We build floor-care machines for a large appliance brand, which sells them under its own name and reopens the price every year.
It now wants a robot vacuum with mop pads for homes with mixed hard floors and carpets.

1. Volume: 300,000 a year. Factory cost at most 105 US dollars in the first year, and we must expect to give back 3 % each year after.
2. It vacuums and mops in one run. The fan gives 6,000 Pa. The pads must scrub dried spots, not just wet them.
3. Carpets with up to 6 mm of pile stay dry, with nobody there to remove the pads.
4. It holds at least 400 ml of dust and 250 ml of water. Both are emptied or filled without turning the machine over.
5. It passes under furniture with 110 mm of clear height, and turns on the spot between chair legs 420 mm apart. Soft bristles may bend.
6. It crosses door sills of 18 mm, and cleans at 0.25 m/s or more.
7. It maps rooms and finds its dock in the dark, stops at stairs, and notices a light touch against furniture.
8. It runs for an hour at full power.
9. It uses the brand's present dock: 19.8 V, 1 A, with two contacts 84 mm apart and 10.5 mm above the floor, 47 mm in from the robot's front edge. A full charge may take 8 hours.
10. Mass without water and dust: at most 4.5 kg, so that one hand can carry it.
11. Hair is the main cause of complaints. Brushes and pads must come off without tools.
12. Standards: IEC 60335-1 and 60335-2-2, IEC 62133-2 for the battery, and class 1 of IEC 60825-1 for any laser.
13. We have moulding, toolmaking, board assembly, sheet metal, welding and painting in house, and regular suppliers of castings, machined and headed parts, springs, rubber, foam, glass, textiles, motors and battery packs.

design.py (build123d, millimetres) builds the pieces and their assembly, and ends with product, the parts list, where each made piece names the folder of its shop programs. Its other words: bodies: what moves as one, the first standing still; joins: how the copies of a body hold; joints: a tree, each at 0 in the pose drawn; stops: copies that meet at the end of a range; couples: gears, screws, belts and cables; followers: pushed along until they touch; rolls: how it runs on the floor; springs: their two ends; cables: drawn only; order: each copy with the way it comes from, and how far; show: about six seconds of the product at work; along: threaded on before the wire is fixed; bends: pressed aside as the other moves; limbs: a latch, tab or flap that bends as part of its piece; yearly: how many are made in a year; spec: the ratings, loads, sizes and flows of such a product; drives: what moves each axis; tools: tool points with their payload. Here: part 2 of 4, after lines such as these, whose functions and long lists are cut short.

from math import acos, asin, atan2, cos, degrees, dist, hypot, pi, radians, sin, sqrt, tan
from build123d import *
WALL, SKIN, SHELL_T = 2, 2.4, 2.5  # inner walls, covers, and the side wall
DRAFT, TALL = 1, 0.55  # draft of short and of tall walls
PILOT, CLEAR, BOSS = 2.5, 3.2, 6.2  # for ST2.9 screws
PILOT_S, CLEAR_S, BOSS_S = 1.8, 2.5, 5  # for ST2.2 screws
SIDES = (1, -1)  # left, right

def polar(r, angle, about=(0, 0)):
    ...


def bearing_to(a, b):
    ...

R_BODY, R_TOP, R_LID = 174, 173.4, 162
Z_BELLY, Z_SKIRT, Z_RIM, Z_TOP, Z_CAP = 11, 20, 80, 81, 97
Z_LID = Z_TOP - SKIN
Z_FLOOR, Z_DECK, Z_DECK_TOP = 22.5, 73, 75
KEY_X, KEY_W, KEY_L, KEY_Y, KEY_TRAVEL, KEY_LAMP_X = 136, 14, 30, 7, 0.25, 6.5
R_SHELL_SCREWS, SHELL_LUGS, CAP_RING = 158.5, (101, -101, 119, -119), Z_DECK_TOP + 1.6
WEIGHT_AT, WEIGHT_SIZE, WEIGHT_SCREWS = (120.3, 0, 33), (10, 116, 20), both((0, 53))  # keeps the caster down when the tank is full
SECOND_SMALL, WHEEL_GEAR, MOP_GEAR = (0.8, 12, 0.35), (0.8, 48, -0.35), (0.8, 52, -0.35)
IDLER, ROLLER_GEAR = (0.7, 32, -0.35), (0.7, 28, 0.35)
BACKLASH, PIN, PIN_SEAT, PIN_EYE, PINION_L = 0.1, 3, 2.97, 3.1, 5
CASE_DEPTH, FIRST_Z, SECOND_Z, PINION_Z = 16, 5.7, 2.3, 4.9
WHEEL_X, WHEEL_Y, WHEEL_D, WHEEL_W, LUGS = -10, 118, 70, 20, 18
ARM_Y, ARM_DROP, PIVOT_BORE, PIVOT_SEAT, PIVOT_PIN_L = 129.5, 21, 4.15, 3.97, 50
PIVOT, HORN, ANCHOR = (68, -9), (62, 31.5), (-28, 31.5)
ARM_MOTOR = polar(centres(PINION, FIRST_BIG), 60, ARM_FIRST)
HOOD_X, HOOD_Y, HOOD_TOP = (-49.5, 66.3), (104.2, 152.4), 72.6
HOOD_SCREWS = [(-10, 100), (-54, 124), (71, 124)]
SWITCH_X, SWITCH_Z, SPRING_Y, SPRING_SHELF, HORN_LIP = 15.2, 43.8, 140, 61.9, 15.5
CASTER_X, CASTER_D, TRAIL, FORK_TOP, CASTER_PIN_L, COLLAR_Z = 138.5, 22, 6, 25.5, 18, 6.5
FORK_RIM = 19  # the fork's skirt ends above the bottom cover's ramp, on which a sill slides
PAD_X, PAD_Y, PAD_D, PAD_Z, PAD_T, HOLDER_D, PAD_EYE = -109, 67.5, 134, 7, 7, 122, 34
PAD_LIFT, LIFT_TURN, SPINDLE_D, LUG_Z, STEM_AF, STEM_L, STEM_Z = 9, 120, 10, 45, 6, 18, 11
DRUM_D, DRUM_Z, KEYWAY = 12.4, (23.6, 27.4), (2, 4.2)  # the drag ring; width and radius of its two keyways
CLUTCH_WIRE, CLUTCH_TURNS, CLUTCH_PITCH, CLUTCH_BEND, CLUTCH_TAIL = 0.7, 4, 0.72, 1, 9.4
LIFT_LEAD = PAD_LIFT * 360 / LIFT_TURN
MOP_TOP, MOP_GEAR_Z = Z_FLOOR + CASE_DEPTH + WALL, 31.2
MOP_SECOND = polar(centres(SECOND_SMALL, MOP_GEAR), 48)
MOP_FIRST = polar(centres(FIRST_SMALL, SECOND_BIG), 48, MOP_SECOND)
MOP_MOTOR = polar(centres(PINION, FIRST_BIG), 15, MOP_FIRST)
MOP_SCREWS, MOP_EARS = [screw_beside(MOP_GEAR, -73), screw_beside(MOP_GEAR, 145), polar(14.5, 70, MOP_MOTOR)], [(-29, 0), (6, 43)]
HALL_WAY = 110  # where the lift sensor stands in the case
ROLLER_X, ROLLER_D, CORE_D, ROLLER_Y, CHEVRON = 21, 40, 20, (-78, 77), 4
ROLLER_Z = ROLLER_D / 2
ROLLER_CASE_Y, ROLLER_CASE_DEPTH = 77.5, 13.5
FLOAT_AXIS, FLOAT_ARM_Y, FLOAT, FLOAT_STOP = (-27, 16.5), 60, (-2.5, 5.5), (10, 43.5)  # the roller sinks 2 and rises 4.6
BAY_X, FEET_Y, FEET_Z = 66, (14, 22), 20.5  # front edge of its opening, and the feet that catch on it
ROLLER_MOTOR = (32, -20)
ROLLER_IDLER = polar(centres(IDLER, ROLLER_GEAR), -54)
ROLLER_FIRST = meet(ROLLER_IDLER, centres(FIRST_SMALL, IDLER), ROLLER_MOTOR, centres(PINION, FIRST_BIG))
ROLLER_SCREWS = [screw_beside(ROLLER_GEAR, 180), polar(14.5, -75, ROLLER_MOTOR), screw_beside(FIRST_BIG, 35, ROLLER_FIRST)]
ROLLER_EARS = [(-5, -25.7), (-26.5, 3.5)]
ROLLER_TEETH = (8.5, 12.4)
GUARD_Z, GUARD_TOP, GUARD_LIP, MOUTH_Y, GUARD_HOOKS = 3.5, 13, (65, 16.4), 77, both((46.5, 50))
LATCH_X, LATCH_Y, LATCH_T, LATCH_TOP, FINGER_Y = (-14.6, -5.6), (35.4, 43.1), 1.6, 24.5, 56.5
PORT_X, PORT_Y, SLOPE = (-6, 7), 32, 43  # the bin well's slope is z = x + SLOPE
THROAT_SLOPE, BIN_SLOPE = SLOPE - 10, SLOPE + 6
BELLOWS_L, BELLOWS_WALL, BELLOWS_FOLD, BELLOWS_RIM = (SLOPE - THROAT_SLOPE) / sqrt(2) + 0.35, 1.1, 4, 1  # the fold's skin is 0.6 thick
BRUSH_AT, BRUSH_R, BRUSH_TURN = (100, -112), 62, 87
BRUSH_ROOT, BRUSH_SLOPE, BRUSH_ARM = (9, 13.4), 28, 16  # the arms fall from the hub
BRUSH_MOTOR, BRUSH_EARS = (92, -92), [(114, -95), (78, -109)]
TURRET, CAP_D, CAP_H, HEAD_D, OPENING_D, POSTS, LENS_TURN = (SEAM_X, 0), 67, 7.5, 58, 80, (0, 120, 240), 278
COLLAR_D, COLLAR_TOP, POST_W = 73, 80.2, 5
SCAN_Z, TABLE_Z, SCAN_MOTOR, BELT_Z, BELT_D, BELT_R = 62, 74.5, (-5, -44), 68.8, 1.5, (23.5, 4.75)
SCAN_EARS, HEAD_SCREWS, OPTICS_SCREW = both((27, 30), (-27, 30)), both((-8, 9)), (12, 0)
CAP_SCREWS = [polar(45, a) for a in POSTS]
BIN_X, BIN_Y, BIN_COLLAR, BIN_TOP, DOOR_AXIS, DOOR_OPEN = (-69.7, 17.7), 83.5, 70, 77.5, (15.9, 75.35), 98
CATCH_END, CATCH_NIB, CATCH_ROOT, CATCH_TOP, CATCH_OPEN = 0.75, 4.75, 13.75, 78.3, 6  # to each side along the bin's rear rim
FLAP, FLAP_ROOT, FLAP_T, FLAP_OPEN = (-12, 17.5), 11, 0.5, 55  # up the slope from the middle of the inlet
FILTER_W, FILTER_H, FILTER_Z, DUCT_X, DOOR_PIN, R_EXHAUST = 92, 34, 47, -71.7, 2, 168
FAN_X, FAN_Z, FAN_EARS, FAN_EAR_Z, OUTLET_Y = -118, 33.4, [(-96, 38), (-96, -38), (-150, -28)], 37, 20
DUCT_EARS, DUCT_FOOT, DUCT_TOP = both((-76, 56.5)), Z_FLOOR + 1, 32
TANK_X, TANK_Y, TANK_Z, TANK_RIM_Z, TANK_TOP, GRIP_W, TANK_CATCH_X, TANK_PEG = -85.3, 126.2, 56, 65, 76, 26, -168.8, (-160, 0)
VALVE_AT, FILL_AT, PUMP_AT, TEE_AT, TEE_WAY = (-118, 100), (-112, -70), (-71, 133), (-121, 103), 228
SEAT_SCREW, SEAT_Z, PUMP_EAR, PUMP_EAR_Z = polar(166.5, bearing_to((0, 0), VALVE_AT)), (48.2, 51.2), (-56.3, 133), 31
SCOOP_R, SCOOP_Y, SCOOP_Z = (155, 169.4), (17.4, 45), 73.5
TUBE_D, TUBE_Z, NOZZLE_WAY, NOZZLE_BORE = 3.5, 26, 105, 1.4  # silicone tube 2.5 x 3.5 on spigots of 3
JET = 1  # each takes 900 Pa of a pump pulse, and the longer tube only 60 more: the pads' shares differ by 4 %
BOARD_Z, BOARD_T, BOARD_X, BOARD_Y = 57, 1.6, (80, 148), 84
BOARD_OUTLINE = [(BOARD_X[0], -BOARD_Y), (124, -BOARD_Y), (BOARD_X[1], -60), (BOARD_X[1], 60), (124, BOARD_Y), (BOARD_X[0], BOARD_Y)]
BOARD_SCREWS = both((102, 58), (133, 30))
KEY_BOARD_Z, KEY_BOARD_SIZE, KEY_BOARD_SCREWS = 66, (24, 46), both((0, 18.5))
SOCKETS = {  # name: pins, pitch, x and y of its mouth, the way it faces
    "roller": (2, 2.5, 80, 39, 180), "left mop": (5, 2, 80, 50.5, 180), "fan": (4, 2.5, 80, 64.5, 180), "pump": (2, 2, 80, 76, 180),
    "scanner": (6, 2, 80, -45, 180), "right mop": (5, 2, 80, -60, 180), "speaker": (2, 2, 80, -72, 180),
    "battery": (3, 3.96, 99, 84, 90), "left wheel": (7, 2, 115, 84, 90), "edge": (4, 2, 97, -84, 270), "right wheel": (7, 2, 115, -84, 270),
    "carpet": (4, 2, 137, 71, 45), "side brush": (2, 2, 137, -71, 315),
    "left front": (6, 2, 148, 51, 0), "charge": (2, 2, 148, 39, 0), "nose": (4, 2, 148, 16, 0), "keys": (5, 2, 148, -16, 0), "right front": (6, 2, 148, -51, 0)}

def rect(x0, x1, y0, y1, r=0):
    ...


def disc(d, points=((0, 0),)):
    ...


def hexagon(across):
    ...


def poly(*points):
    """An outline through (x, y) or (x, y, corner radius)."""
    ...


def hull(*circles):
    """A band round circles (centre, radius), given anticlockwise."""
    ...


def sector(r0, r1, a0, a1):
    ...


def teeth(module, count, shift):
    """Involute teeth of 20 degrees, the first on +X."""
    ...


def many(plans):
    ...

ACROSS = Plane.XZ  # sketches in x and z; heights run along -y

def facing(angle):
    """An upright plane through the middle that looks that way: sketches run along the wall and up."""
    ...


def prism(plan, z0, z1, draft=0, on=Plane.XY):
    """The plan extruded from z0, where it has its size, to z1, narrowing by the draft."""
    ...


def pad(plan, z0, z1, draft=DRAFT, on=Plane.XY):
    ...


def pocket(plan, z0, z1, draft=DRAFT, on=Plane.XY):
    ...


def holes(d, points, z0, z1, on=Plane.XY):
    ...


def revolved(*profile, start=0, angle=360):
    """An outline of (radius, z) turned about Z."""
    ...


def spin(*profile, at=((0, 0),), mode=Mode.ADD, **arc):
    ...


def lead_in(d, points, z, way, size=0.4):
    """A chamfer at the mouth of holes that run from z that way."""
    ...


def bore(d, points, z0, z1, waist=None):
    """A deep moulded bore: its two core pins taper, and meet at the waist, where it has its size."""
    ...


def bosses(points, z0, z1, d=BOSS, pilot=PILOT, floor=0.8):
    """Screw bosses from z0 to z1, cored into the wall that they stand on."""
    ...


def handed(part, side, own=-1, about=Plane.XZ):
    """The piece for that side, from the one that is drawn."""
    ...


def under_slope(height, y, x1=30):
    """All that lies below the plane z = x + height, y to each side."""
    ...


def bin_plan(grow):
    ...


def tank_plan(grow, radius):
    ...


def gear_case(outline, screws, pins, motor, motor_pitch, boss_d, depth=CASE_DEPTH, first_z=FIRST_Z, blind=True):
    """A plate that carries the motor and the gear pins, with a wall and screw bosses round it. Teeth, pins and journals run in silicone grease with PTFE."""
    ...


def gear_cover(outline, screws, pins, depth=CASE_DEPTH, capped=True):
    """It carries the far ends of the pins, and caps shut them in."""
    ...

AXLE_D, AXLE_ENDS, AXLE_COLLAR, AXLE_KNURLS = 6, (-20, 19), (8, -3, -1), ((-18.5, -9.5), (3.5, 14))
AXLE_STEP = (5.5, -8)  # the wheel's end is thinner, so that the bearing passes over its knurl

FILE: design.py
def axle_profile():
    r, (z0, z1), (d, c0, c1) = AXLE_D / 2, AXLE_ENDS, AXLE_COLLAR
    thin, step = AXLE_STEP[0] / 2, AXLE_STEP[1]
    return [(0, z0), (thin - 0.4, z0), (thin, z0 + 0.6), (thin, step - 0.4), (r, step), (r, c0), (d / 2, c0), (d / 2, c1), (r, c1), (r, z1 - 0.6), (r - 0.4, z1), (0, z1)]


def make_axle():
    with BuildPart() as p:
        spin(*axle_profile())
    return p.part


def tyre_keys(grow):
    return many([Rot(0, 0, 60 * k) * rect(28.5, 31.2 + grow, -1.5 - grow, 1.5 + grow) for k in range(6)])


def make_wheel():
    z0 = WHEEL_Y - ARM_Y - WHEEL_W / 2
    with BuildPart() as p:
        pad(disc(60) + tyre_keys(0), z0, z0 + WHEEL_W, TALL)  # keys drive the tyre, and a flange stops it
        pad(disc(62.6), z0, z0 + 1.2, 0)
        pocket(disc(56), z0 + WHEEL_W, z0 + WALL)
        pad(disc(11), z0 + WALL, -8.6)
        pad(disc(8.2), -8.6, -8, 0)  # bears on the inner ring alone
        pad(disc(22.4) - disc(17.6), z0 + WALL, -3)  # labyrinth against hair
        pad(many([Rot(0, 0, 60 * k) * rect(10, 28.6, -0.7, 0.7) for k in range(6)]), z0 + WALL, z0 + 10, TALL)
        bore(AXLE_STEP[0] - 0.09, [(0, 0)], z0, -8)
        lead_in(AXLE_STEP[0], [(0, 0)], -8, -1, 0.5)
    return p.part


def make_tyre():
    r, step = WHEEL_D / 2, 360 / LUGS
    with BuildPart() as p:
        for way in SIDES:  # two staggered rows of lugs
            lugs = [sector(r - 3.5, r, a - 0.29 * step, a + 0.29 * step) for a in (step * (k + way / 4 + 0.25) + 90 for k in range(LUGS))]
            pad(disc(WHEEL_D - 5) + lugs, 0, way * WHEEL_W / 2, 0)
        pocket(disc(58.8) + tyre_keys(0), -WHEEL_W, WHEEL_W, 0)
        holes(61.4, [(0, 0)], -WHEEL_W, 1.2 - WHEEL_W / 2)
    return p.part


def arm_point(point, drop=0):
    """x and z of a point of the arm that has dropped so many degrees."""
    x, z = polar(dist(PIVOT, point), bearing_to(PIVOT, point) + drop, PIVOT)
    return WHEEL_X + x, WHEEL_D / 2 + z


def motor_notch():
    """The wheel motor stands out of the left hood here."""
    x, z = arm_point(ARM_MOTOR)
    return prism(poly((20.2, Z_FLOOR), (x + 13.6, Z_FLOOR), (x + 13.2, z + 13.2, 10), (20.6, z + 13.2, 10)), 1 - HOOD_Y[0], -3 - HOOD_Y[0], 0, ACROSS)


def spring_slot():
    """The left hood's roof is open here: the spring is hooked on from above, last."""
    return prism(rect(arm_point(ANCHOR)[0] - 4.8, arm_point(HORN)[0] + 6, SPRING_Y - 4.7, SPRING_Y + 4.7, 2), HOOD_TOP, SPRING_SHELF, TALL)


def make_wheel_hood(side):  # drawn for the left
    (x0, x1), (y0, y1), roof = HOOD_X, HOOD_Y, HOOD_TOP - 1.7
    (hx, hz), pivot = arm_point(HORN, ARM_DROP), arm_point(PIVOT)
    with BuildPart() as p:
        pad(rect(x0, x1, y0, y1, 5) + disc(8.6, HOOD_SCREWS) + rect(-14.3, -5.7, 100, 106) + rect(-54, -48, 119.7, 128.3) + rect(65, 71, 119.7, 128.3), Z_FLOOR, Z_FLOOR + WALL, 0)
        pad(rect(x0, x1, y0, y1, 5), Z_FLOOR + WALL, HOOD_TOP, TALL)
        pocket(rect(x0 + 1.9, x1 - 1.9, y0 + 1.9, y1 - 1.9, 3), Z_FLOOR, roof, TALL)
        holes(CLEAR, HOOD_SCREWS, Z_FLOOR, Z_FLOOR + WALL)
        add(motor_notch(), mode=Mode.SUBTRACT)
        stop_x = hx - sqrt(4 ** 2 - (62.5 - hz) ** 2)
        pad(rect(stop_x - 2.5, stop_x + 0.08, ARM_Y - 0.5, ARM_Y + 4), roof, 62.5, TALL)  # stops of the arm
        pad(rect(WHEEL_X - 1.3, WHEEL_X + 1.3, ARM_Y, ARM_Y + 5), roof, WHEEL_D / 2 + 22.95, TALL)
        flank = [(0.75, 62.5), (0.85, roof, 0.8), (1.8, roof), (1.8, roof + 1)]  # a web between them takes the blow when the arm drops
        pad(Pos(ARM_Y + 2, 0) * poly(*flank, *[(-u, *rest) for u, *rest in flank[::-1]]), WHEEL_X, stop_x - 1, 0, Plane.YZ)
        peg = arm_point(ANCHOR)[0]  # for the spring's eye, on a shelf; the deck caps it
        pad(rect(peg - 6.6, peg + 4, SPRING_Y - 6.5, SPRING_Y + 6.5, 2), roof, SPRING_SHELF - 1.9, TALL)
        add(spring_slot(), mode=Mode.SUBTRACT)
        pad(disc(4, [(peg, SPRING_Y)]), SPRING_SHELF, HOOD_TOP, TALL)
        holes(PIVOT_BORE, [pivot], -y0 + 1, -y1 - 1, ACROSS)
        pad(rect(SWITCH_X - 2.5, SWITCH_X + 3, SWITCH_Z - 6, SWITCH_Z + 6), -y0 - 1, -y0 + 0.2, 0, ACROSS)
        pad(disc(2.04, [(SWITCH_X, SWITCH_Z + u * 3.25) for u in SIDES]), -y0, -y0 + 5.5, 0, ACROSS)
    return handed(p.part, side, 1)


# ---------------------------------------------------------------- caster
def caster_slit():
    """It frees a barbed jaw in front of each end of the pin: wheel and pin pull out by hand, and click back in."""
    return Pos(-TRAIL, CASTER_D / 2) * poly((0, -4), (2.4, -4), (1.15, -1.6), (1.15, -1.1), (2, -0.2), (2, 2.9), (1, 2.9), (1, 0), (0, 0))


def make_caster_fork():
    """Its thrust face and its stem swivel in silicone grease with PTFE."""
    eye, end = Pos(-TRAIL, CASTER_D / 2), CASTER_PIN_L / 2 + 0.15
    with BuildPart() as p:
        spin((0, 23.5), (18, 23.5), (18.2, FORK_RIM), (20, FORK_RIM), (20.2, FORK_TOP), (4.5, FORK_TOP), (4.4, 28.9), (0, 28.9))
        cheek = eye * poly((-9, 12.5), (-4.4, -3.6, 2), (3.1, -3.6), (3.25, 3), (14, 12.5))
        for s in SIDES:
            add(prism(cheek, 0, s * 11, 0, ACROSS) & prism(rect(-20, 20, -s * 7.2, -s * 10.6), 23.5, 5, TALL))
        seat = eye * (disc(PIN + 0.04) + poly((-1.52, 0), (-1.9, -4), (1, -4), (1, 0)))
        add(prism(seat, -12, 12, 0, ACROSS) & prism(rect(-20, 20, -end, end), 13, 5, -TALL), mode=Mode.SUBTRACT)
        pocket(caster_slit(), -12, 12, 0, ACROSS)
        holes(3.96, [(0, 0)], 20, 30)
    return p.part


def make_caster_wheel():
    r, eye = CASTER_D / 2, PIN / 2 + 0.08
    with BuildPart() as p:
        spin((eye, -7), (3.6, -7), (3.8, -1.2), (r - 3.6, -1.2), (r - 3.4, -6.6), (r - 1.4, -6.6, 1), (r + 0.2, 0, 7), (r - 1.4, 6.6, 1), (r - 3.4, 6.6), (r - 3.6, 1.2), (3.8, 1.2), (3.6, 7), (eye, 7))
    return p.part


STEM_PROFILE, STEM_GROOVE = [(0, 22.3), (3.5, 22.3), (3.5, 23.5), (2, 23.5), (2, 44), (1.6, 44.5), (0, 44.5)], (3.2, 42.1, 42.75)


def make_caster_stem():
    with BuildPart() as p:
        spin(*STEM_PROFILE)
        pocket(disc(6) - disc(STEM_GROOVE[0]), *STEM_GROOVE[1:], 0)
    return p.part


# ---------------------------------------------------------------- mop drives; cases have their origin on top, z downward
def mop_outline(grow):
    return hull(((0, 0), 24.4 + grow), (MOP_FIRST, 14.5 + grow)) + hull((MOP_FIRST, 14.4 + grow), (MOP_MOTOR, 14.5 + grow))


def make_mop_case(side):
    with BuildPart() as p:
        gear_case(mop_outline, MOP_SCREWS, [MOP_FIRST, MOP_SECOND], MOP_MOTOR, 17, 6.4)
        pad(many([hull((e, 3.8), (q, 5)) for e, q in zip(MOP_EARS, [(-21, 0), (12, 35)])]) - mop_outline(-1), 0, WALL, 0)
        holes(CLEAR, MOP_EARS, 0, WALL)
        pad(disc(21.6), 0, -12.5)  # dome over ramp and spring, and the gear's upper bearing
        pocket(disc(17.55), WALL, -10.5, TALL)
        pocket(Rot(0, 0, HALL_WAY) * rect(21, 28, -1.4, 1.4), CASE_DEPTH, CASE_DEPTH - 2.6, 0)  # for the sensor's leads
        pad(disc(3.8), -10.5, -2.5)
    return handed(p.part, side)


def make_mop_cover(side):
    with BuildPart() as p:
        gear_cover(mop_outline, MOP_SCREWS, [MOP_FIRST, MOP_SECOND], capped=False)  # the chassis floor shuts its pins in
        pad(disc(18.6), CASE_DEPTH, MOP_TOP - MOP_GEAR_Z + 0.1)
        pad(disc(15), CASE_DEPTH + WALL, CASE_DEPTH + 5)
        pocket(disc(14.14) + rect(0, CLUTCH_TAIL + 0.5, -CLUTCH_BEND - 0.5, 0.5 - CLUTCH_BEND), MOP_TOP - DRUM_Z[0], 0, -TALL)  # seat of the gear's hub and of the clutch, with a slot for its tail
        lead_in(14.2, [(0, 0)], MOP_TOP - MOP_GEAR_Z + 0.1, 1)
        pocket(disc(SPINDLE_D + 0.3), CASE_DEPTH, CASE_DEPTH + 5, -TALL)
    return handed(p.part, side)


def make_mop_gear(side):
    """The spindle's two lugs climb the ramps when the gear turns back, and are driven round by the ramps' ends when it runs forward; all are greased."""
    inner, lug = SPINDLE_D / 2 + 0.1, 1.5
    spare = degrees(asin(lug / inner))
    foot = LUG_Z - PAD_LIFT - lug * hypot(1, LIFT_LEAD / (2 * pi * inner)) - LIFT_LEAD * spare / 360
    path = Edge.make_helix(LIFT_LEAD, LIFT_LEAD * (LIFT_TURN + 2 * spare) / 360, 7, center=(0, 0, foot))
    ramp = Solid.sweep(Plane.XZ * rect(4, 10, foot, foot + 16).face(), path, is_frenet=True).rotate(Axis.Z, -LIFT_TURN - spare) & prism(disc(30), 33.6, 60)
    end = prism(Rot(0, 0, -LIFT_TURN - spare) * rect(4, 10, 0, 0.5), 33.6, 48, -TALL)
    with BuildPart() as p:
        pad(teeth(*MOP_GEAR), MOP_GEAR_Z, 38.2, 0)
        pocket(disc(34.6), 38.2, 33.4)
        pad(disc(17.4), 33.4, LUG_Z + 2.3, TALL)
        pad(disc(14.05), MOP_GEAR_Z, 27.6, TALL)
        bore(SPINDLE_D + 0.14, [(0, 0)], 27, 48, 33)
        for cut in (end, ramp):
            add([cut, Rot(0, 0, 180) * cut], mode=Mode.SUBTRACT)
    return handed(p.part, side)


def keys(play):
    half, r = KEYWAY[0] / 2 - play, KEYWAY[1] + play
    return many([rect(-half, half, s * r, s * (SPINDLE_D / 2 + 0.5)) for s in SIDES])


def make_drag_ring():
    """The drum of the one-way clutch: it turns with the spindle, which slides through it."""
    with BuildPart() as p:
        pad(disc(DRUM_D + 0.09), *DRUM_Z, TALL)
        pocket(disc(SPINDLE_D + 0.22) - keys(0.13), *DRUM_Z, TALL)
    return p.part


def make_clutch_spring():
    """Greased, it overruns with 10 N mm while the pad mops; turned back it wraps down and holds 110 N mm, of which the lift needs 40."""
    r, high = (DRUM_D + CLUTCH_WIRE) / 2, CLUTCH_TURNS * CLUTCH_PITCH + CLUTCH_WIRE
    with BuildPart() as p:
        pad(disc(DRUM_D + 2 * CLUTCH_WIRE) - disc(DRUM_D), -high / 2, high / 2, 0)
        pad(disc(CLUTCH_WIRE, [(-CLUTCH_BEND, (CLUTCH_WIRE - high) / 2 + 0.01)]), r, CLUTCH_TAIL, 0, Plane.YZ)
    return p.part


def make_spindle():
    r, top = SPINDLE_D / 2, LUG_Z + 2.5
    with BuildPart() as p:
        spin((0, 19), (r - 0.5, 19), (r, 19.6), (r, top), (3.2, top), (3.05, 34), (0, 34))
        for s in SIDES:  # opposed, so that the torque puts no side load on the journal
            pad(disc(3, [(0, LUG_Z)]), s * 4, s * 8.4, 0, Plane.YZ)
        pocket(keys(0), 19, DRUM_Z[1] + PAD_LIFT + 0.6, 0)
        pocket(hexagon(STEM_AF + 0.3), 19, 29, TALL)
        holes(6.04, [(0, 0)], 29, 32)
    return p.part


def make_pad_holder():
    z, r, eye = PAD_Z + PAD_T + 0.5, HOLDER_D / 2, PAD_EYE / 2
    with BuildPart() as p:
        spin((0, 8.5), (eye - 0.1, 8.5, 1.5), (eye, z), (r, z), (r - 0.1, z + 4, 2.4), (r - 3.2, z + 4), (r - 5, z + 2), (47, z + 2.2), (45, z + 3.2), (30, z + 3.2), (28, z + 2), (eye - 2, z + 2), (eye - 2.1, 10.5),
             (5.6, 10.5), (5.4, 18.8), (0, 18.8))
        pocket(many([sector(34, 42, a + 4, a + 26) for a in range(0, 360, 30)]), z, z + 4, 0)  # water falls through onto the pad
        pocket(hexagon(STEM_AF), 18.8, STEM_Z, 0)  # moulded round the stem
    return p.part


def make_holder_stem():
    with BuildPart() as p:
        pad(hexagon(STEM_AF), 0, STEM_L, 0)
    return p.part


def make_hook_tape():
    return make_gasket(disc(116) - disc(96), 0.5)


def make_nozzle():
    with BuildPart() as p:
        spin((0, Z_SKIRT - 0.5), (2.1, Z_SKIRT - 0.5), (2.5, Z_SKIRT), (2.5, Z_FLOOR), (4, Z_FLOOR), (4, Z_FLOOR + 1.2), (2.1, Z_FLOOR + 1.2), (2.1, TUBE_Z + 2), (0, TUBE_Z + 2))
        pad(disc(3, [(0, TUBE_Z)]), 0, 8, 0, Plane.YZ)
        holes(NOZZLE_BORE, [(0, 0)], Z_SKIRT - 1, TUBE_Z + 0.9)
        holes(JET, [(0, TUBE_Z)], 0, 8, Plane.YZ)
    return p.part


# ---------------------------------------------------------------- roller
def chamber(radius, foot):
    """The roller chamber's section about its axis: a round roof on walls that spread down to foot."""
    lean = (ROLLER_Z - foot) * tan(radians(DRAFT))
    return (disc(2 * radius) & rect(-30, 30, 0, 30)) + poly((-radius, 0), (-radius - lean, foot - ROLLER_Z), (radius + lean, foot - ROLLER_Z), (radius, 0))


def throat(grow):
    return rect(PORT_X[0] - grow, PORT_X[1] + grow, -PORT_Y - grow, PORT_Y + grow, 3 + grow)


def make_roller_frame():
    """It hangs in mid-travel: its weight, 2.9 N at the roller, presses blades and bristles about 1 into the floor."""
    (fx, fz), y0, y1, floor = FLOAT_AXIS, -91, ROLLER_CASE_Y, GUARD_Z + WALL
    at, toe = Pos(ROLLER_X, ROLLER_Z), BAY_X + 2.3
    sole = Z_BELLY + SKIN + (toe - fx) * sin(radians(-FLOAT[0]))
    with BuildPart() as p:
        add(prism(at * chamber(23.7, fz), -y1, -y0, 0, ACROSS) & prism(rect(-20, 60, y0, 100), fz, 50, TALL))
        add(prism(throat(2.6), fz, 50, TALL) & under_slope(THROAT_SLOPE, 50))
        add(prism(rect(ROLLER_X - 23.76, ROLLER_X + 23.76, y0, 100) + throat(2.6), fz, floor, TALL) & prism(rect(-20, 60, -100, y1), 0, 50))
        pad(rect(-17, 49.5, y0 - 2, y1 - 0.5, 2), fz - 1, fz + 1, 0)
        for s in SIDES:  # arms with their stubs, feet that catch on the bottom cover, and stops that meet the slope
            pad(hull((FLOAT_AXIS, 3), ((-15, fz), 1.9)), -s * (FLOAT_ARM_Y - 2), -s * (FLOAT_ARM_Y + 2), 0, ACROSS)
            pad(disc(6, [FLOAT_AXIS]), -s * FLOAT_ARM_Y, -s * (FLOAT_ARM_Y + 6), 0, ACROSS)
            ys = [s * y for y in FEET_Y]
            pocket(rect(ROLLER_X + 24.5, 50, *ys), fz - 1, fz + 1, 0)
            pad(rect(ROLLER_X + 22, ROLLER_X + 24.5, *ys), fz + 1, FEET_Z, 0)
            pad(rect(ROLLER_X + 22, toe, *ys), FEET_Z, FEET_Z + WALL, 0)
            pad(rect(toe - WALL, toe, *ys), FEET_Z, sole, 0)
            x, z = FLOAT_STOP
            pad(disc(4.7, [FLOAT_STOP]) + rect(x - 2.35, x + 2.35, z - 7, z), -s * (FLOAT_ARM_Y - 1), -s * (FLOAT_ARM_Y + 1), 0, ACROSS)
        for x, y in ROLLER_EARS:  # bosses for the gear case
            x, z = ROLLER_X + x, ROLLER_Z - y
            pad(disc(5, [(x, z)]) + rect(x - 2.5, x + 2.5, max(z - 7, fz - 0.5), z), -y1, 8 - y1, 0, ACROSS)
            holes(PILOT_S, [(x, z)], -y1, 7 - y1, ACROSS)
        add(prism(at * chamber(21.5, floor), -y1, -y0, 0, ACROSS) & prism(rect(-20, 60, y0 + 1.9, 100), floor, 50, TALL), mode=Mode.SUBTRACT)
        pocket(throat(0.3), floor, 50, TALL)
        seat = many([rect(ROLLER_X + u * 10.7, ROLLER_X + u * 12.9, y0 + 1, -79.6) for u in SIDES])  # the roller cap slides along these ribs
        roof = prism(at * chamber(22.5, floor), -y1, -y0, 0, ACROSS)
        add(prism(seat, 43, ROLLER_Z - 4, TALL) & roof)
        add(prism(rect(ROLLER_X - 1, ROLLER_X + 1, y0 + 1, -79.6), 43, ROLLER_Z + 10.9, TALL) & roof)
        latches = [rect(LATCH_X[0] - 0.3, LATCH_X[1] + 0.3, s * (LATCH_Y[0] - 0.3), s * (LATCH_Y[1] + 0.1)) for s in SIDES]
        pocket(many(latches + [rect(x - 0.8, x + 1.9, y - 5.3, y + 5.3) for x, y in GUARD_HOOKS]), fz - 1, fz + 1, 0)
    return p.part


def roller_outline(grow):
    return hull(((0, 0), 13.7 + grow), (ROLLER_IDLER, 14.7 + grow), (ROLLER_MOTOR, 14.5 + grow), (ROLLER_FIRST, 14.4 + grow))


def make_roller_case():  # origin on the roller's axis, y down, z to the left
    with BuildPart() as p:
        gear_case(roller_outline, ROLLER_SCREWS, [ROLLER_FIRST, ROLLER_IDLER], ROLLER_MOTOR, 16, 10, ROLLER_CASE_DEPTH, FIRST_Z - 2.5, blind=False)  # motor and frame stop its pins
        end = chamber(23.5, GUARD_Z + WALL + 0.2).mirror(Plane.XZ) + disc(7, ROLLER_EARS)
        pad(end - roller_outline(-1) - disc(5, ROLLER_SCREWS), 0, WALL, 0)
        holes(CLEAR_S, ROLLER_EARS, 0, WALL)
        pad(disc(20) + disc(6, [ROLLER_IDLER]), WALL, 8.3)
        pocket(disc(16.1), 0, 8.3, -TALL)
        holes(PIN_SEAT, [ROLLER_IDLER], 3.5, 8.3)
        pocket(disc(PIN + 0.4, [ROLLER_IDLER]), 0, 3.5)
        lead_in(16.2, [(0, 0)], 8.3, -1)
    return p.part


def make_roller_cover():
    with BuildPart() as p:
        gear_cover(roller_outline, ROLLER_SCREWS, [ROLLER_FIRST, ROLLER_IDLER], ROLLER_CASE_DEPTH)
        holes(13.2, [(0, 0)], 0, 20)
    return p.part


def make_idler():
    with BuildPart() as p:
        pad(teeth(*IDLER), *ROLLER_TEETH, 0)
        pad(disc(7), ROLLER_TEETH[1], 13.3, 0)
        pocket(disc(15.5) - disc(7), ROLLER_TEETH[1], 10.6, 0)
        holes(PIN + 0.15, [(0, 0)], 0, 14)
    return p.part


def make_roller_gear():
    with BuildPart() as p:
        pad(teeth(*ROLLER_GEAR), *ROLLER_TEETH, 0)
        pad(disc(16.05), ROLLER_TEETH[0], 0, TALL)
        pad(hexagon(13), 0, -3.6, DRAFT)
        pad(disc(15), ROLLER_TEETH[1], 13.3, 0)
        pad(disc(13), 13.3, 15.5, 0)
        pocket(disc(10.2), 15.5, -3.6)
    return p.part


def chevron(width):
    """A shallow V along the roller, which runs on Y."""
    (y0, y1), w = ROLLER_Y, width / 2
    a, b, mid = y0 + 5, y1 - 5, (y0 + y1) / 2
    return poly((CHEVRON - w, a), (CHEVRON + w, a), (w - CHEVRON, mid), (CHEVRON + w, b), (CHEVRON - w, b), (-w - CHEVRON, mid))


def make_roller_core():
    y0, y1 = ROLLER_Y
    with BuildPart() as p:
        pad(disc(CORE_D), -y0, -y1, 0, ACROSS)
        for end in (y0, y1):
            pocket(disc(12.6), -end, -(y0 + y1) / 2, TALL, ACROSS)
        pocket(hexagon(13.2), -y1, 5 - y1, DRAFT, ACROSS)
        for k in range(4):
            pocket(chevron(2), 7.6, 11, 0, Plane.XY.rotated((0, 90 * k, 0)))
    return p.part


def roller_strip():
    pad(chevron(1.94), 7.6, ROLLER_D / 2, 0)
    add(prism(disc(ROLLER_D), -90, 90, 0, ACROSS), mode=Mode.INTERSECT)


def make_roller_blade():
    with BuildPart() as p:
        roller_strip()
    return p.part


def make_roller_plug():  # z runs to the right, from the core's end
    with BuildPart() as p:
        spin((4.4, -6), (6, -6), (6.28, -5.4), (6.32, 0), (9.8, 0), (9.8, 1.2), (3, 1.2), (3, 6.4), (2.6, 6.8), (1.2, 6.8), (1.2, -0.8), (4.3, -0.8))
    return p.part


def make_roller_cap():
    with BuildPart() as p:
        pad(rect(-10.8, 10.8, -10.8, 10.8, 2), 1.5, 7, TALL)
        pocket(rect(-9, 9, -9, 9, 1) - disc(10), 1.5, 5.2)
        holes(6.2, [(0, 0)], 0, 7)
        lead_in(6.2, [(0, 0)], 1.5, 1)
    return p.part


def guard_windows():
    """Under each hook and barb, so that it leaves the mould; the two at the latches take a fingertip."""
    plans = [rect(x - 2.8, x - 0.55, y - 5.5, y + 5.5) for x, y in GUARD_HOOKS] + [rect(LATCH_X[0] - 2, LATCH_X[1] + 2, s * (LATCH_Y[0] + LATCH_T - 0.15), s * FINGER_Y) for s in SIDES]
    return [prism(plan, GUARD_Z - 1, FLOAT_AXIS[1] + 1, TALL) for plan in plans]


def guard_step():
    """The guard's rim rises by this toward its lip."""
    x, z = GUARD_LIP
    return prism(poly((x - 10, GUARD_TOP), (100, GUARD_TOP), (100, z), (x - 2, z)), -130, 130, 0, ACROSS)


def latch_arch(inset):
    """The left latch's hairpin, solid, from the flange up."""
    (y0, y1), catch = LATCH_Y, FLOAT_AXIS[1] + 1
    r, middle = (y1 - y0) / 2 - inset, (y0 + y1) / 2
    arch = poly((middle - r, catch), (middle + r, catch), (middle + r - 0.1, LATCH_TOP - inset, r - 0.3), (middle - r + 0.1, LATCH_TOP - inset, r - 0.3))
    return prism(arch, -20, 0, 0, Plane.YZ) & prism(rect(*LATCH_X, 0, 90), catch, 30, TALL)

def make_roller_guard():
    """Both latches are pinched inward by their free ends, with 3 N; then the guard swings down off its two hooks."""
    z, top, catch, (lip, rise), (y0, y1) = GUARD_Z, GUARD_TOP, FLOAT_AXIS[1] + 1, GUARD_LIP, LATCH_Y
    outside = prism(poly((-19.1, 30), (-18.9, 11.3), (-10, z, 5), (47, z, 6), (lip, rise - 1.2), (lip + 0.2, 30)), -100, 100, 0, ACROSS)  # ramps of 33 degrees and more, which end above the belly
    with BuildPart() as p:
        add(outside & prism(rect(-19.3, lip + 0.4, -95.3, 95.3, 6), rise, 0, DRAFT) & (prism(rect(-30, 90, -100, 100), 0, top) + guard_step()))
        add(prism(poly((-17.3, rise), (-17.1, 12.3), (-9.3, z + WALL), (46.4, z + WALL), (lip - 1.8, rise)), -100, 100, 0, ACROSS) & prism(rect(-17.5, lip, -93.7, 93.7, 4), rise, 0, DRAFT), mode=Mode.SUBTRACT)
        pocket(rect(ROLLER_X - 15, ROLLER_X + 15, -MOUTH_Y, MOUTH_Y, 2), 0, top, 0)
        pocket(many([rect(-14, -3.6, y - w, y + w, 2) for y, w in ((20, 11), (-20, 11), (70, 9), (-70, 9))]), z - 1, z + 0.7, 0)  # shallow recesses in the sole
        for x, y in GUARD_HOOKS:
            hook = poly(*[(x - u, v) for u, v in ((-0.95, z + 1.9), (1.6, z + 1.9), (1.6, catch + 0.4), (0.3, catch + 2.5), (-0.65, catch + 2.5))])
            add(prism(hook, -y - 6, -y + 6, 0, ACROSS) & prism(rect(x - 3, x + 3, y - 5.1, y + 5.1), z, catch + 3, DRAFT))
        add(guard_windows(), mode=Mode.SUBTRACT)
        root = (prism(rect(*LATCH_X, y0, y0 + 3), catch, z, -TALL) & outside) - guard_windows()
        tab = prism(rect(*LATCH_X, y1 - LATCH_T, y1), catch, z + 1, TALL) & outside
        barb = prism(poly((y1 - 1, catch), (y1 + 0.8, catch), (y1 + 0.8, catch + 0.4), (y1 - 1, catch + 5)), LATCH_X[0] + 1, LATCH_X[1] - 1, 0, Plane.YZ) & prism(rect(LATCH_X[0] + 1, LATCH_X[1] - 1, 0, 90), catch, 30, TALL)
        for s in SIDES:
            add([handed(part, s, 1) for part in (root, latch_arch(0) - latch_arch(LATCH_T), tab, barb)])
        pad(rect(ROLLER_X - 4, ROLLER_X + 4, -84, -81.8), z + WALL, ROLLER_Z - 10.9)  # these trap the roller cap
        pad(rect(ROLLER_X - 4, ROLLER_X + 4, -87.4, -85.1), z + WALL, ROLLER_Z - 2, TALL)
    return p.part


SQUEEGEE = [(-1.5, GUARD_Z), (-1.5, GUARD_Z - 1), (3.2, GUARD_Z - 1), (2.2, 0), (3.1, 0), (5.2, GUARD_Z)]  # its lip trails on the floor


def make_squeegee():
    with BuildPart() as p:
        pad(poly(*SQUEEGEE), -MOUTH_Y, MOUTH_Y, 0, ACROSS)
    return p.part


def bellows_body(wall=0):
    """From the chassis's port to the throat, which lies plumb under it: a rim, one fold, and a rim.
    In TPE of 40 Shore A it takes about 0.3 N a millimetre at the roller, so that the frame floats by its weight."""
    rings = []
    for deep in (0, BELLOWS_RIM, BELLOWS_L / 2, BELLOWS_L - BELLOWS_RIM, BELLOWS_L):
        back, grow, fold = min(max(deep, BELLOWS_RIM), BELLOWS_L - BELLOWS_RIM), 0.8 + wall, BELLOWS_FOLD * (len(rings) == 2)
        long, wide = ((PORT_X[1] - PORT_X[0]) / 2 + grow) * sqrt(2) + fold, PORT_Y + grow + fold
        rings.append((Pos(-back, 0, -deep) * rect(-long, long, -wide, wide, 3 + grow + fold)).wire())
    return Solid.make_loft(rings, ruled=True)


def make_bellows():  # z is square to the slope
    with BuildPart() as p:
        add(bellows_body(BELLOWS_WALL))
        add(bellows_body(), mode=Mode.SUBTRACT)
    return p.part


# ---------------------------------------------------------------- side brush
BRUSH_HUB_Z, BRUSH_WAIST, TUFT_D, TUFT_DEPTH = 9, 12.3, 2.4, 6


def brush_arm(angle):
    """A plane across an arm at its root, looking along it."""
    out, down = polar(1, -BRUSH_SLOPE)
    return Plane((*polar(BRUSH_ROOT[0], angle), BRUSH_ROOT[1]), x_dir=(*polar(1, angle + 90), 0), z_dir=(*polar(out, angle), down))


def make_brush_hub(drilled=True):
    with BuildPart() as p:
        spin((0, BRUSH_HUB_Z), (8, BRUSH_HUB_Z, 2), (11, BRUSH_WAIST), (10.9, 16), (0, 16))
        for a in POSTS:
            pad(disc(4.2), 0, BRUSH_ARM, 0, brush_arm(a))
            if drilled:
                holes(TUFT_D, [(0, 0)], BRUSH_ARM - TUFT_DEPTH, BRUSH_ARM, brush_arm(a))
        spin((4.7, 16), (4.8, 11), (7, 11), (8.9, 13), (9, 16), mode=Mode.SUBTRACT)
        pocket(rect(-2.6, 2.6, -2.6, 2.6), 16, 7, 0)  # right through, so that the barbs leave the mould
        pocket(many([rect(s * 2.5, s * 5, -2.6, 2.6) - rect(s * 2.4, s * 3.6, -1.8, 1.8) for s in SIDES]), 16, 11, 0)
        for s in SIDES:  # two springy jaws, whose barbs click into the shaft's grooves: the brush pulls off by hand
            pad(poly(*[(s * x, z) for x, z in ((2.8, 15.9), (2.6, 15.9), (2.3, 15.4), (2.3, 15.1), (2.6, 14.8), (2.8, 14.8))]), -1.5, 1.5, 0, ACROSS)
    return p.part


# ---------------------------------------------------------------- scanner: origin under its axis
def turret_view():
    """The room under the cap through which the scanner looks out."""
    r, skirt = CAP_D / 2, Z_CAP - CAP_H
    return revolved((0, Z_DECK_TOP), (r + 0.3, Z_DECK_TOP), (r + 0.2, COLLAR_TOP), (r, skirt), (0, skirt))


def make_turret_cap():
    r, skirt, ring, collar, w = CAP_D / 2, Z_CAP - CAP_H, CAP_RING, COLLAR_D / 2, POST_W / 2
    with BuildPart() as p:
        spin((0, Z_CAP), (r - 1.3, Z_CAP), (r - 0.12, Z_CAP - 1), (r, skirt), (r + 0.2, COLLAR_TOP), (collar - 0.1, COLLAR_TOP, 1), (collar, ring), (OPENING_D / 2 + 1, ring), (OPENING_D / 2 + 1, Z_DECK_TOP),
             (r - 2.2, Z_DECK_TOP), (r - 2.55, Z_CAP - WALL), (0, Z_CAP - WALL))
        pad(many([hull((q, 3.6), (polar(39, a), 4)) for q, a in zip(CAP_SCREWS, POSTS)]), Z_DECK_TOP, ring, 0)
        holes(CLEAR_S, CAP_SCREWS, Z_DECK_TOP, ring)
        post = poly((-w, Z_DECK_TOP), (w, Z_DECK_TOP), (w + 0.25, skirt, 1.8), (6, skirt), (6, skirt + 1), (-6, skirt + 1), (-6, skirt), (-w - 0.25, skirt, 1.8))
        add(turret_view() - [prism(post, 25, 40, 0, facing(a)) for a in POSTS], mode=Mode.SUBTRACT)
        pad(many([Rot(0, 0, a) * rect(r - 3.3, r - 1.5, 0.1 - w, w - 0.1) for a in POSTS]), Z_CAP - WALL, Z_DECK_TOP, TALL)  # ribs behind the posts: they bear a knock of 300 N
    return p.part


def make_scanner_base():
    z, screws = SCAN_Z + WALL, [polar(8.5, a, SCAN_MOTOR) for a in (0, 180)]
    with BuildPart() as p:
        pad(hull(((0, 0), 18), (SCAN_MOTOR, 13)) + [hull(((0, 0), 12), (e, 4)) for e in [*SCAN_EARS, (0, 24)]], SCAN_Z, z, 0)
        spin((8, z), (11.6, z), (11.6, z + 1), (9.98, z + 1), (9.92, z + 7.5), (9.6, z + 8), (8.1, z + 8))  # for bearing 6804: 20 x 32 x 7
        pocket(disc(6.1, [SCAN_MOTOR]) + disc(2.2, screws) + disc(CLEAR_S, SCAN_EARS) + disc(8) + disc(3, [(0, 22)]), SCAN_Z, z, 0)
    return p.part


def make_turntable():
    low, under, top, (r, _), b = SCAN_Z + 2.8, TABLE_Z, TABLE_Z + WALL, BELT_R, BELT_D / 2
    with BuildPart() as p:
        spin((4, under), (14.6, under), (14.65, 72), (16.02, 72), (16.09, low + 0.6), (16.4, low + 0.2), (18.1, low + 0.2), (18.3, under), (21, under), (21.2, low), (22.8, low), (22.9, BELT_Z - 1.8),
             (r + 0.6, BELT_Z - 1.6), (r + 0.6, BELT_Z - 1), (r - b, BELT_Z - 0.6), (r - b, BELT_Z + 0.6), (r + 0.6, BELT_Z + 1), (r + 0.6, BELT_Z + 1.6), (23.2, BELT_Z + 2), (23.3, under), (27, under), (27, top), (4, top))
        pocket(many([sector(20, 24, a, a + (12 if a else 17)) for a in range(0, 360, 24)]), low, low + 1.8, 0)  # index teeth, one of them narrow
        holes(CLEAR_S, HEAD_SCREWS + [OPTICS_SCREW], under, top)
    return p.part


def lens_plan():
    return hull(((-11, 84.5), 3.5), ((-7.5, 84.5), 3.5)) + disc(6, [(9.5, 84.5)])


def make_scanner_head():
    r = HEAD_D / 2
    with BuildPart() as p:
        spin((0, 93), (r - 0.2, 93, 2), (r, TABLE_Z), (r - 1.8, TABLE_Z), (r - 2, 91.2), (0, 91.2))
        bosses(HEAD_SCREWS, 91.2, TABLE_Z + WALL, BOSS_S, PILOT_S, 0.4)
        pocket(lens_plan(), 22, r + 1, 0, facing(0))
    return p.part


def make_scanner_pulley():
    r, b = BELT_R[1], BELT_D / 2
    with BuildPart() as p:
        spin((0.98, -2.6), (r + 0.6, -2.6), (r + 0.6, -1), (r - b, -0.6), (r - b, 0.6), (r + 0.6, 1), (r + 0.6, 2), (0.98, 2))
    return p.part


# ---------------------------------------------------------------- air
def filter_plan(grow=0):
    w, h = FILTER_W / 2 + grow, FILTER_H / 2 + grow
    return rect(-w, w, FILTER_Z - h, FILTER_Z + h, 3 + grow)


def catch_slot():
    """Frees two springy bars in the rim, under which the door's nibs click."""
    under = DOOR_AXIS[1] + 0.05
    return rect(-CATCH_ROOT, CATCH_ROOT, under - 1.5, under) + rect(-CATCH_END, CATCH_END, under - 1.5, CATCH_TOP)


def make_bin():
    with BuildPart() as p:
        add(prism(bin_plan(0), BIN_COLLAR, Z_FLOOR, TALL) - under_slope(BIN_SLOPE, 90))
        pad(bin_plan(2.08), BIN_TOP, BIN_COLLAR, TALL)
        pocket(bin_plan(0.5), BIN_TOP, BIN_COLLAR + WALL, TALL)
        add(prism(bin_plan(-WALL), BIN_COLLAR + WALL, Z_FLOOR + WALL, TALL) - under_slope(BIN_SLOPE + WALL * sqrt(2), 90), mode=Mode.SUBTRACT)
        pocket(poly((BIN_X[0], Z_FLOOR), (BIN_X[0] + 1.9, Z_FLOOR), (BIN_X[0], Z_FLOOR + 3)), -90, 90, 0, ACROSS)  # lead-in past the filter gasket
        pocket(throat(0), 62, 30, 0)
        pocket(filter_plan(), -72, -65, 0, Plane.YZ)
        pocket(filter_plan(1.2), -72, BIN_X[0] + 1.3, 0, Plane.YZ)  # seat of the filter's flange
        holes(DOOR_PIN + 0.15, [DOOR_AXIS], -90, 90, ACROSS)
        pad(rect(BIN_X[0] - 2.08, BIN_X[0] - 0.5, -CATCH_ROOT - 4, CATCH_ROOT + 4), BIN_TOP, CATCH_TOP, 0)  # the bars are deep, since they carry the bin when it is lifted by its door
        pocket(catch_slot(), BIN_X[0] - 3, BIN_X[0], 0, Plane.YZ)
    return p.part


def make_bin_door():
    ax, az = DOOR_AXIS
    with BuildPart() as p:
        pad(bin_plan(0.2) & rect(-90, ax, -90, 90), az, BIN_TOP, 0)
        pad(disc(2 * (BIN_TOP - az), [DOOR_AXIS]), -BIN_Y - 0.2, BIN_Y + 0.2, 0, ACROSS)  # the barrel and the rib press the seal
        pad((bin_plan(0) - bin_plan(-1.5)) & rect(-90, ax - 0.5, -90, 90), az, 2 * az - BIN_TOP + 0.2, 0)
        x = BIN_X[0]
        pocket(rect(x - 3, x + 8, -9, 9, 2), BIN_TOP, BIN_TOP - 0.8)  # a fingertip pushes both bars back from here
        for s in SIDES:
            pad(poly((x + 0.5, az), (x - 1.1, az), (x - 1.1, az - 0.1), (x, az - 1.3), (x + 0.5, az - 1.3)), s * CATCH_END, s * CATCH_NIB, 0, ACROSS)
            holes(DOOR_PIN + 0.04, [DOOR_AXIS], s * (BIN_Y + 1), s * (BIN_Y - 5), ACROSS)
        grips = [(-42, -28), (-16, -2)]  # two finger wells, nearer the hinge than the catch
        pad(many([rect(a - 1.8, b + 1.8, -26.8, 26.8, 6) for a, b in grips]), az, az - 6)
        pocket(many([rect(a, b, -25, 25, 4.2) for a, b in grips]), BIN_TOP, az - 4)
    return p.part


def door_seal_plan():
    return bin_plan(0.2) - bin_plan(-3)


def port_gasket_plan():
    long = (PORT_X[1] - PORT_X[0]) / 2 * sqrt(2) + 0.5
    return rect(-long - 4, long + 4, -PORT_Y - 4.5, PORT_Y + 4.5, 6) - rect(-long, long, -PORT_Y - 0.5, PORT_Y + 0.5, 3)


def filter_gasket_plan():
    w, h = FILTER_W / 2, FILTER_H / 2
    return rect(-w - 4, w + 4, -h - 4, h + 4, 5) - rect(-w + 2, w - 2, -h + 2, h - 2, 2)


def make_gasket(plan, thickness):
    with BuildPart() as p:
        pad(plan, 0, thickness, 0)
    return p.part


def make_inlet_flap():
    """It is stuck on above the bin's inlet, and lies on it until the fan lifts it."""
    return make_gasket(rect(*FLAP, -PORT_Y - 3, PORT_Y + 3, 2), FLAP_T)


def make_door_seal():
    return make_gasket(door_seal_plan(), 2)


def make_port_gasket():
    return make_gasket(port_gasket_plan(), 3)


def make_filter_gasket():
    return make_gasket(filter_gasket_plan(), 3)


def make_fan_gasket():
    return make_gasket(disc(42) - disc(31), 2)


def make_duct_gasket():
    outer, inner = [(-71, 52.5), (-83, 52.5), (-83, 34), (-142, 18.5)], [(-74.6, 48.6), (-78.6, 48.6), (-78.6, 29.8), (-118, 19.5), (-129, 16), (-137, 6.5)]
    outer, inner = (poly(*half, *[(x, -y) for x, y in half[::-1]]) for half in (outer, inner))
    return make_gasket(outer - inner, 1.5)


def make_key_foam():  # takes up what the keys stand high or low
    w, l = KEY_W / 2 + 0.3, KEY_L / 2 + 0.3
    return make_gasket(rect(-w - 2.5, w + 2.5, -l - 2.5, l + 2.5, w + 2) - rect(-w, w, -l, l, w - 0.3), 1)


def make_exhaust_foam():
    return make_gasket(rect(-14.6, 14.6, -8.6, 8.6, 2), 4)


def duct_grille():
    return many([rect(y - 6.3, y + 6.3, FILTER_Z + s * 0.8, FILTER_Z + s * 14.5, 1.5) for y in (14.6 * (k - 2.5) for k in range(6)) for s in SIDES])


def duct_ear_plan():
    return hull(*[(e, 3.8) for e in DUCT_EARS])


def make_inlet_duct():
    front, back, top = DUCT_X, -82, 69
    with BuildPart() as p:
        add(prism(rect(back, -60, -52, 52), DUCT_FOOT, top, TALL) & prism(rect(-90, front, -60, 60), 0, 90))
        pad(disc(46, [(FAN_X, 0)]) + poly((FAN_X, -23), (-80, -33), (-80, 33), (FAN_X, 23)), DUCT_FOOT, DUCT_TOP)
        pad(duct_ear_plan(), DUCT_TOP - WALL, DUCT_TOP, 0)
        pocket(rect(back + 1.9, front - 1.6, -50.1, 50.1), DUCT_FOOT, top - WALL, TALL)
        pocket(disc(42, [(FAN_X, 0)]) + poly((FAN_X, -21), (-78, -31.4), (-78, 31.4), (FAN_X, 21)), DUCT_FOOT, DUCT_TOP - WALL)
        pocket(disc(30, [(FAN_X, 0)]) + disc(CLEAR, DUCT_EARS), DUCT_TOP - WALL, DUCT_TOP, 0)
        pocket(duct_grille(), front - 3, front + 1, 0, Plane.YZ)
    return p.part


def exhaust_plan(grow):
    return rect(OUTLET_Y - 14 - grow, OUTLET_Y + 14 + grow, 34 - grow, 50 + grow, 2 + grow)


def make_exhaust_duct():
    with BuildPart() as p:
        pad(exhaust_plan(2.8), -172, -152.6, 4, Plane.YZ)
        pocket(exhaust_plan(1.15), -172, -152.6, 4, Plane.YZ)
        add(prism(disc(2 * R_EXHAUST), 20, 60), mode=Mode.INTERSECT)
    return p.part


# ---------------------------------------------------------------- water tank
def grip_notch(grow):
    return rect(-190, -168 + grow, -GRIP_W / 2 - 0.2 - grow, GRIP_W / 2 + 0.2 + grow)


def tank_body(inset):
    step = TANK_RIM_Z + inset
    rim = prism(tank_plan(-inset, R_TOP - inset) - grip_notch(inset), TANK_TOP, TANK_Z + inset, TALL)
    return rim - revolved((170.7 - inset, TANK_Z), (190, TANK_Z), (190, step), (170.8 - inset, step))


def make_tank():
    with BuildPart() as p:
        add(tank_body(0))
        add(tank_body(WALL), mode=Mode.SUBTRACT)
        holes(10, [VALVE_AT], TANK_Z, TANK_Z + 3)
        pad(disc(4, [TANK_PEG]), TANK_Z, TANK_Z - 1.8, 0)  # locates the catch
    return p.part


def scoop_plan(grow):
    band = disc(2 * (SCOOP_R[1] + grow)) - disc(2 * (SCOOP_R[0] - grow))
    return many([band & rect(-200, 0, s * (SCOOP_Y[0] - grow), s * (SCOOP_Y[1] + grow)) for s in SIDES])


def make_tank_top():
    top = Z_LID - 0.3
    with BuildPart() as p:
        pad(tank_plan(0, R_TOP) - grip_notch(0), TANK_TOP, top, 0)
        add(revolved((R_LID + 0.8, top), (R_TOP, top), (R_TOP, Z_RIM, 0.8), (R_LID + 0.8, Z_RIM)) & prism(tank_plan(0, 180) - grip_notch(0), top, Z_RIM))
        pad((tank_plan(-2.1, R_TOP - 2.1) - grip_notch(2.1)) - (tank_plan(-3.4, R_TOP - 3.4) - grip_notch(3.4)), TANK_TOP, TANK_TOP - 2, 0)  # locates it for hot-plate welding
        pad(scoop_plan(1.7), TANK_TOP, SCOOP_Z - 1.8)  # two scoops let a finger under the lid's edge
        pocket(scoop_plan(0), Z_RIM, SCOOP_Z, 3)
        spin((0, TANK_TOP), (14, TANK_TOP), (14, top - 4), (0, top - 4), at=[FILL_AT])  # filler
        spin((0, top), (12.2, top), (12.2, top - 2), (8, top - 2), (8, 70), (0, 70), at=[FILL_AT], mode=Mode.SUBTRACT)
    return p.part


def make_fill_plug():
    with BuildPart() as p:
        spin((0, -2.5), (6.2, -2.5), (6.2, 1.6), (11, 1.6), (11, 0), (8.4, 0), (8.4, -3.4), (7.4, -4.2), (0, -4.2))
        holes(0.5, [(0, 0)], -4.2, 0)  # lets air in as the pump draws; too fine to let water out
    return p.part


def make_tank_grip():
    with BuildPart() as p:
        pad(rect(-GRIP_W / 2, GRIP_W / 2, TANK_RIM_Z, Z_RIM, 0.6), -168.05, -175, TALL, Plane.YZ)
        add(prism(disc(2 * R_TOP), 60, 90), mode=Mode.INTERSECT)
        pocket(rect(-10.5, 10.5, TANK_RIM_Z + 2.2, Z_RIM - 2.2, 2.5), -174, -170, 3, Plane.YZ)
        x, z = TANK_CATCH_X - 0.1, TANK_Z - WALL  # the leg clicks under the tray
        pad(poly((x, TANK_RIM_Z + 1), (x - 1.3, TANK_RIM_Z + 1), (x - 1.3, z - 3), (x - 0.4, z - 3), (x + 0.85, z - 0.9), (x + 0.85, z - 0.45), (x, z + 0.05)), -5, 5, 0, ACROSS)
    return p.part


def make_valve_seat():
    """It stands on the chassis and reaches up through the deck, so that no tube ties the two together; its ear lies along X."""
    (low, high), ear = SEAT_Z, (dist(VALVE_AT, SEAT_SCREW), 0)
    with BuildPart() as p:
        spin((0, 54.6), (5.65, 54.6), (5.75, low), (1.65, low), (1.58, 44), (0, 44))
        pad(hull(((0, 0), 3), (ear, 3)) - disc(CLEAR_S, [ear]), low, high, TALL)
        spin((0, 54.6), (4.5, 54.6), (4, 53.9), (3.95, 50.4), (0.72, 50.4), (0.65, 44), (0, 44), mode=Mode.SUBTRACT)
    return p.part


def make_counterweight():
    w, l, h = WEIGHT_SIZE
    with BuildPart() as p:
        pad(rect(-w / 2, w / 2, -l / 2, l / 2) - disc(CLEAR, WEIGHT_SCREWS), 0, h, 0)
    return p.part


# ---------------------------------------------------------------- springs: wire, outside, fitted length
# the arm spring is drawn between its two pegs, without the hooks that go round them
ARM_COIL, PAD_COIL, LEVER_COIL = (0.8, 8.4, HORN[0] - ANCHOR[0] - 3.9), (0.6, 5.8, 17), (0.5, 5, 18)
ARM_SPRING, PAD_SPRING, LEVER_SPRING = ARM_COIL[2], PAD_COIL[2], LEVER_COIL[2]


def make_coil(wire, outside, length):
    with BuildPart() as p:
        pad(disc(outside) - disc(outside - 2 * wire), 0, length, 0)
    return p.part


def make_arm_spring():
    return make_coil(*ARM_COIL)


def make_pad_spring():
    return make_coil(*PAD_COIL)


def make_lever_spring():
    return make_coil(*LEVER_COIL)


# ---------------------------------------------------------------- boards
def make_main_board():
    pins, pitch, x, y, _ = SOCKETS["battery"]
    with BuildPart() as p:
        pad(poly(*BOARD_OUTLINE) - disc(2.7, BOARD_SCREWS), 0, BOARD_T, 0)
        holes(1.7, [(x + pitch * (k - 1), y - 13.4) for k in range(pins)], 0, BOARD_T)  # JST VH header
    return p.part


def make_key_board():
    w, l = KEY_BOARD_SIZE
    with BuildPart() as p:
        pad(rect(-w / 2, w / 2, -l / 2, l / 2) - disc(2.7, KEY_BOARD_SCREWS), 0, BOARD_T, 0)
    return p.part


# ---------------------------------------------------------------- bought parts
def make_screw(d, length, head, high, point=0.0):
    """Pan head with a cross recess; thread-forming if it has a point."""
    r = d / 2
    tip = [(0.1 * d, -length), (r, point - length)] if point else [(r - 0.3, -length), (r, 0.3 - length)]
    with BuildPart() as p:
        spin((0, -length), *tip, (r, 0), (head / 2, 0), (head / 2, 0.55 * high), (0.33 * head, high), (0, high))
        pocket(rect(-0.27 * head, 0.27 * head, -0.12 * d, 0.12 * d) + rect(-0.12 * d, 0.12 * d, -0.27 * head, 0.27 * head), high, 0.35 * high, 0)
    return p.part


def make_countersunk_screw():
    with BuildPart() as p:
        spin((0, -6.5), (0.2, -6.5), (1.1, -4.8), (1.1, -0.8), (1.9, 0), (0, 0))
        pocket(rect(-1, 1, -0.25, 0.25) + rect(-0.25, 0.25, -1, 1), 0, -0.7, 0)
    return p.part


def make_pin(d, length):
    c = d / 10
    with BuildPart() as p:
        spin((0, 0), (d / 2 - c, 0), (d / 2, c), (d / 2, length - c), (d / 2 - c, length), (0, length))
    return p.part


def make_ring(bore, outside, length):
    with BuildPart() as p:
        pad(disc(outside) - disc(bore) if bore else disc(outside), 0, length, 0)
    return p.part


def make_e_clip():
    with BuildPart() as p:
        pad(disc(7) - disc(3.2) - poly((0, -1.3), (4, -1.6), (4, 1.6), (0, 1.3)), 0, 0.6, 0)
    return p.part


CAN_370, CAN_385 = 30.8, 37.8  # lengths


def make_motor(d, length, boss, boss_h, pitch, thread, shaft, encoder=False):
    """A can motor: its face on z = 0, its shaft upward."""
    with BuildPart() as p:
        spin((0, boss_h), (boss / 2, boss_h), (boss / 2, 0), (d / 2, 0, 0.9), (d / 2, -length), (boss / 2, -length), (boss / 2, -length - 1.2), (0, -length - 1.2))
        holes(shaft + 0.04, [(0, 0)], boss_h, -length - 1.2)
        holes(thread, [(s * pitch / 2, 0) for s in SIDES], 0, -3.6)
        pad(many([rect(s * 0.33 * d - 0.3, s * 0.33 * d + 0.3, -1.3, 1.3) for s in SIDES]), -length, -length - 1.3, 0)
        if encoder:  # board with its Hall switch, and the magnet disc's guard
            pad(disc(d - 1), -length - 1, -length - 2, 0)
            pad(disc(13), -length - 2, -length - 3.2, 0)
    return p.part


def make_rotor(d, length, can):
    """The shaft runs right through the can, so that its tail takes the force when the pinion is pressed on."""
    with BuildPart() as p:
        spin((0, -can - 0.9), (d / 2, -can - 0.9), (d / 2, length - 0.2), (d / 2 - 0.2, length), (0, length))
    return p.part


def make_switch_case():
    with BuildPart() as p:
        pad(rect(-6.4, 6.4, -1.5, 5) + [rect(x - 0.6, x + 0.6, -4, 0) for x in (-5.08, 0, 5.08)], 0, 5.8, 0)
        pad(rect(-6.2, -4.6, 5, 5.9), 0, 1.2, 0)
        pad(rect(-6.2, -4.6, 5, 5.9), 4.6, 5.8, 0)
        holes(2, [(s * 3.25, 0) for s in SIDES], 0, 5.8)
    return p.part


def make_switch_lever():
    with BuildPart() as p:
        pad(Pos(-5.4, 5.3) * Rot(0, 0, 12.5) * rect(-0.3, 10.8, -0.15, 0.15), 1.3, 4.5, 0)
    return p.part


def make_pad():
    """Microfibre, with a tufted rim."""
    rows, count = ((-3.2, 0), (-1, 1), (0, 2.7), (0, 4.3), (-0.8, 6), (-2.8, PAD_T)), 132
    rings = [[Vector(*polar(PAD_D / 2 - 0.3 + out + 0.7 * sin(2.4 * k * k + 5 * row), 360 * (k + row / 2) / count), z) for k in range(count)] for row, (out, z) in enumerate(rows)]
    facets = [three for low, high in zip(rings, rings[1:]) for k in range(count) for three in ((low[k - 1], low[k], high[k - 1]), (low[k], high[k], high[k - 1]))]
    with BuildPart() as p:
        add(Solid(Shell([Face(Wire.make_polygon(points)) for points in (rings[0][::-1], *facets, rings[-1])])))
        holes(PAD_EYE - 0.6, [(0, 0)], 0, PAD_T)
    return p.part


def make_bristle_strip():
    with BuildPart() as p:
        roller_strip()
        pocket(many([rect(-10, 10, y, y + 1.2) for y in range(ROLLER_Y[0] + 9, ROLLER_Y[1] - 7, 5)]), 11, ROLLER_D, 0)
    return p.part


def make_tuft():
    """Straight when free; the floor bends it up to this shape."""
    rows = [(30, 2.8, 1.4, 1.2), (37, 1.4, 1.7, 1.1), (46, 1.12, 2.1, 1.1), (55, 1.2, 2.8, 1.1), (BRUSH_R, 1.4, 4, 1.2)]
    with BuildPart() as p:
        with BuildSketch(brush_arm(0).offset(BRUSH_ARM + 0.5)):
            Ellipse(1.3, 1.25)
        for x, z, wide, high in rows:
            with BuildSketch(Plane.YZ.offset(x)):
                with Locations((0, z)):
                    Ellipse(wide, high)
        loft()
        pad(disc(TUFT_D - 0.04), BRUSH_ARM - TUFT_DEPTH, BRUSH_ARM + 0.5, 0, brush_arm(0))
    return p.part


def make_brush_motor():
    with BuildPart() as p:
        pad(hull((BRUSH_AT, 13), (BRUSH_MOTOR, 13.5)), Z_FLOOR, 32, 0)
        pad(hull(*[(e, 4) for e in BRUSH_EARS]) - disc(CLEAR, BRUSH_EARS), 30, 32, 0)
        spin((0, 32), (12.2, 32), (12.2, 50, 0.9), (3, 50), (3, 51.2), (0, 51.2), at=[BRUSH_MOTOR])
        pad(disc(12, [BRUSH_AT]), Z_FLOOR, 17, 0)
        holes(7.1, [BRUSH_AT], 17, 29)
    return p.part


def make_brush_shaft():
    with BuildPart() as p:
        pad(disc(7), 16, 28.9, 0)
        pad(rect(-2.5, 2.5, -2.5, 2.5, 0.5), 16, 10.6, 0)
        for s in SIDES:  # grooves for the hub's jaws
            pocket(poly(*[(s * x, z) for x, z in ((2.2, 16), (2.2, 15.15), (2.6, 14.75), (2.6, 16))]), -3, 3, 0, ACROSS)
    return p.part
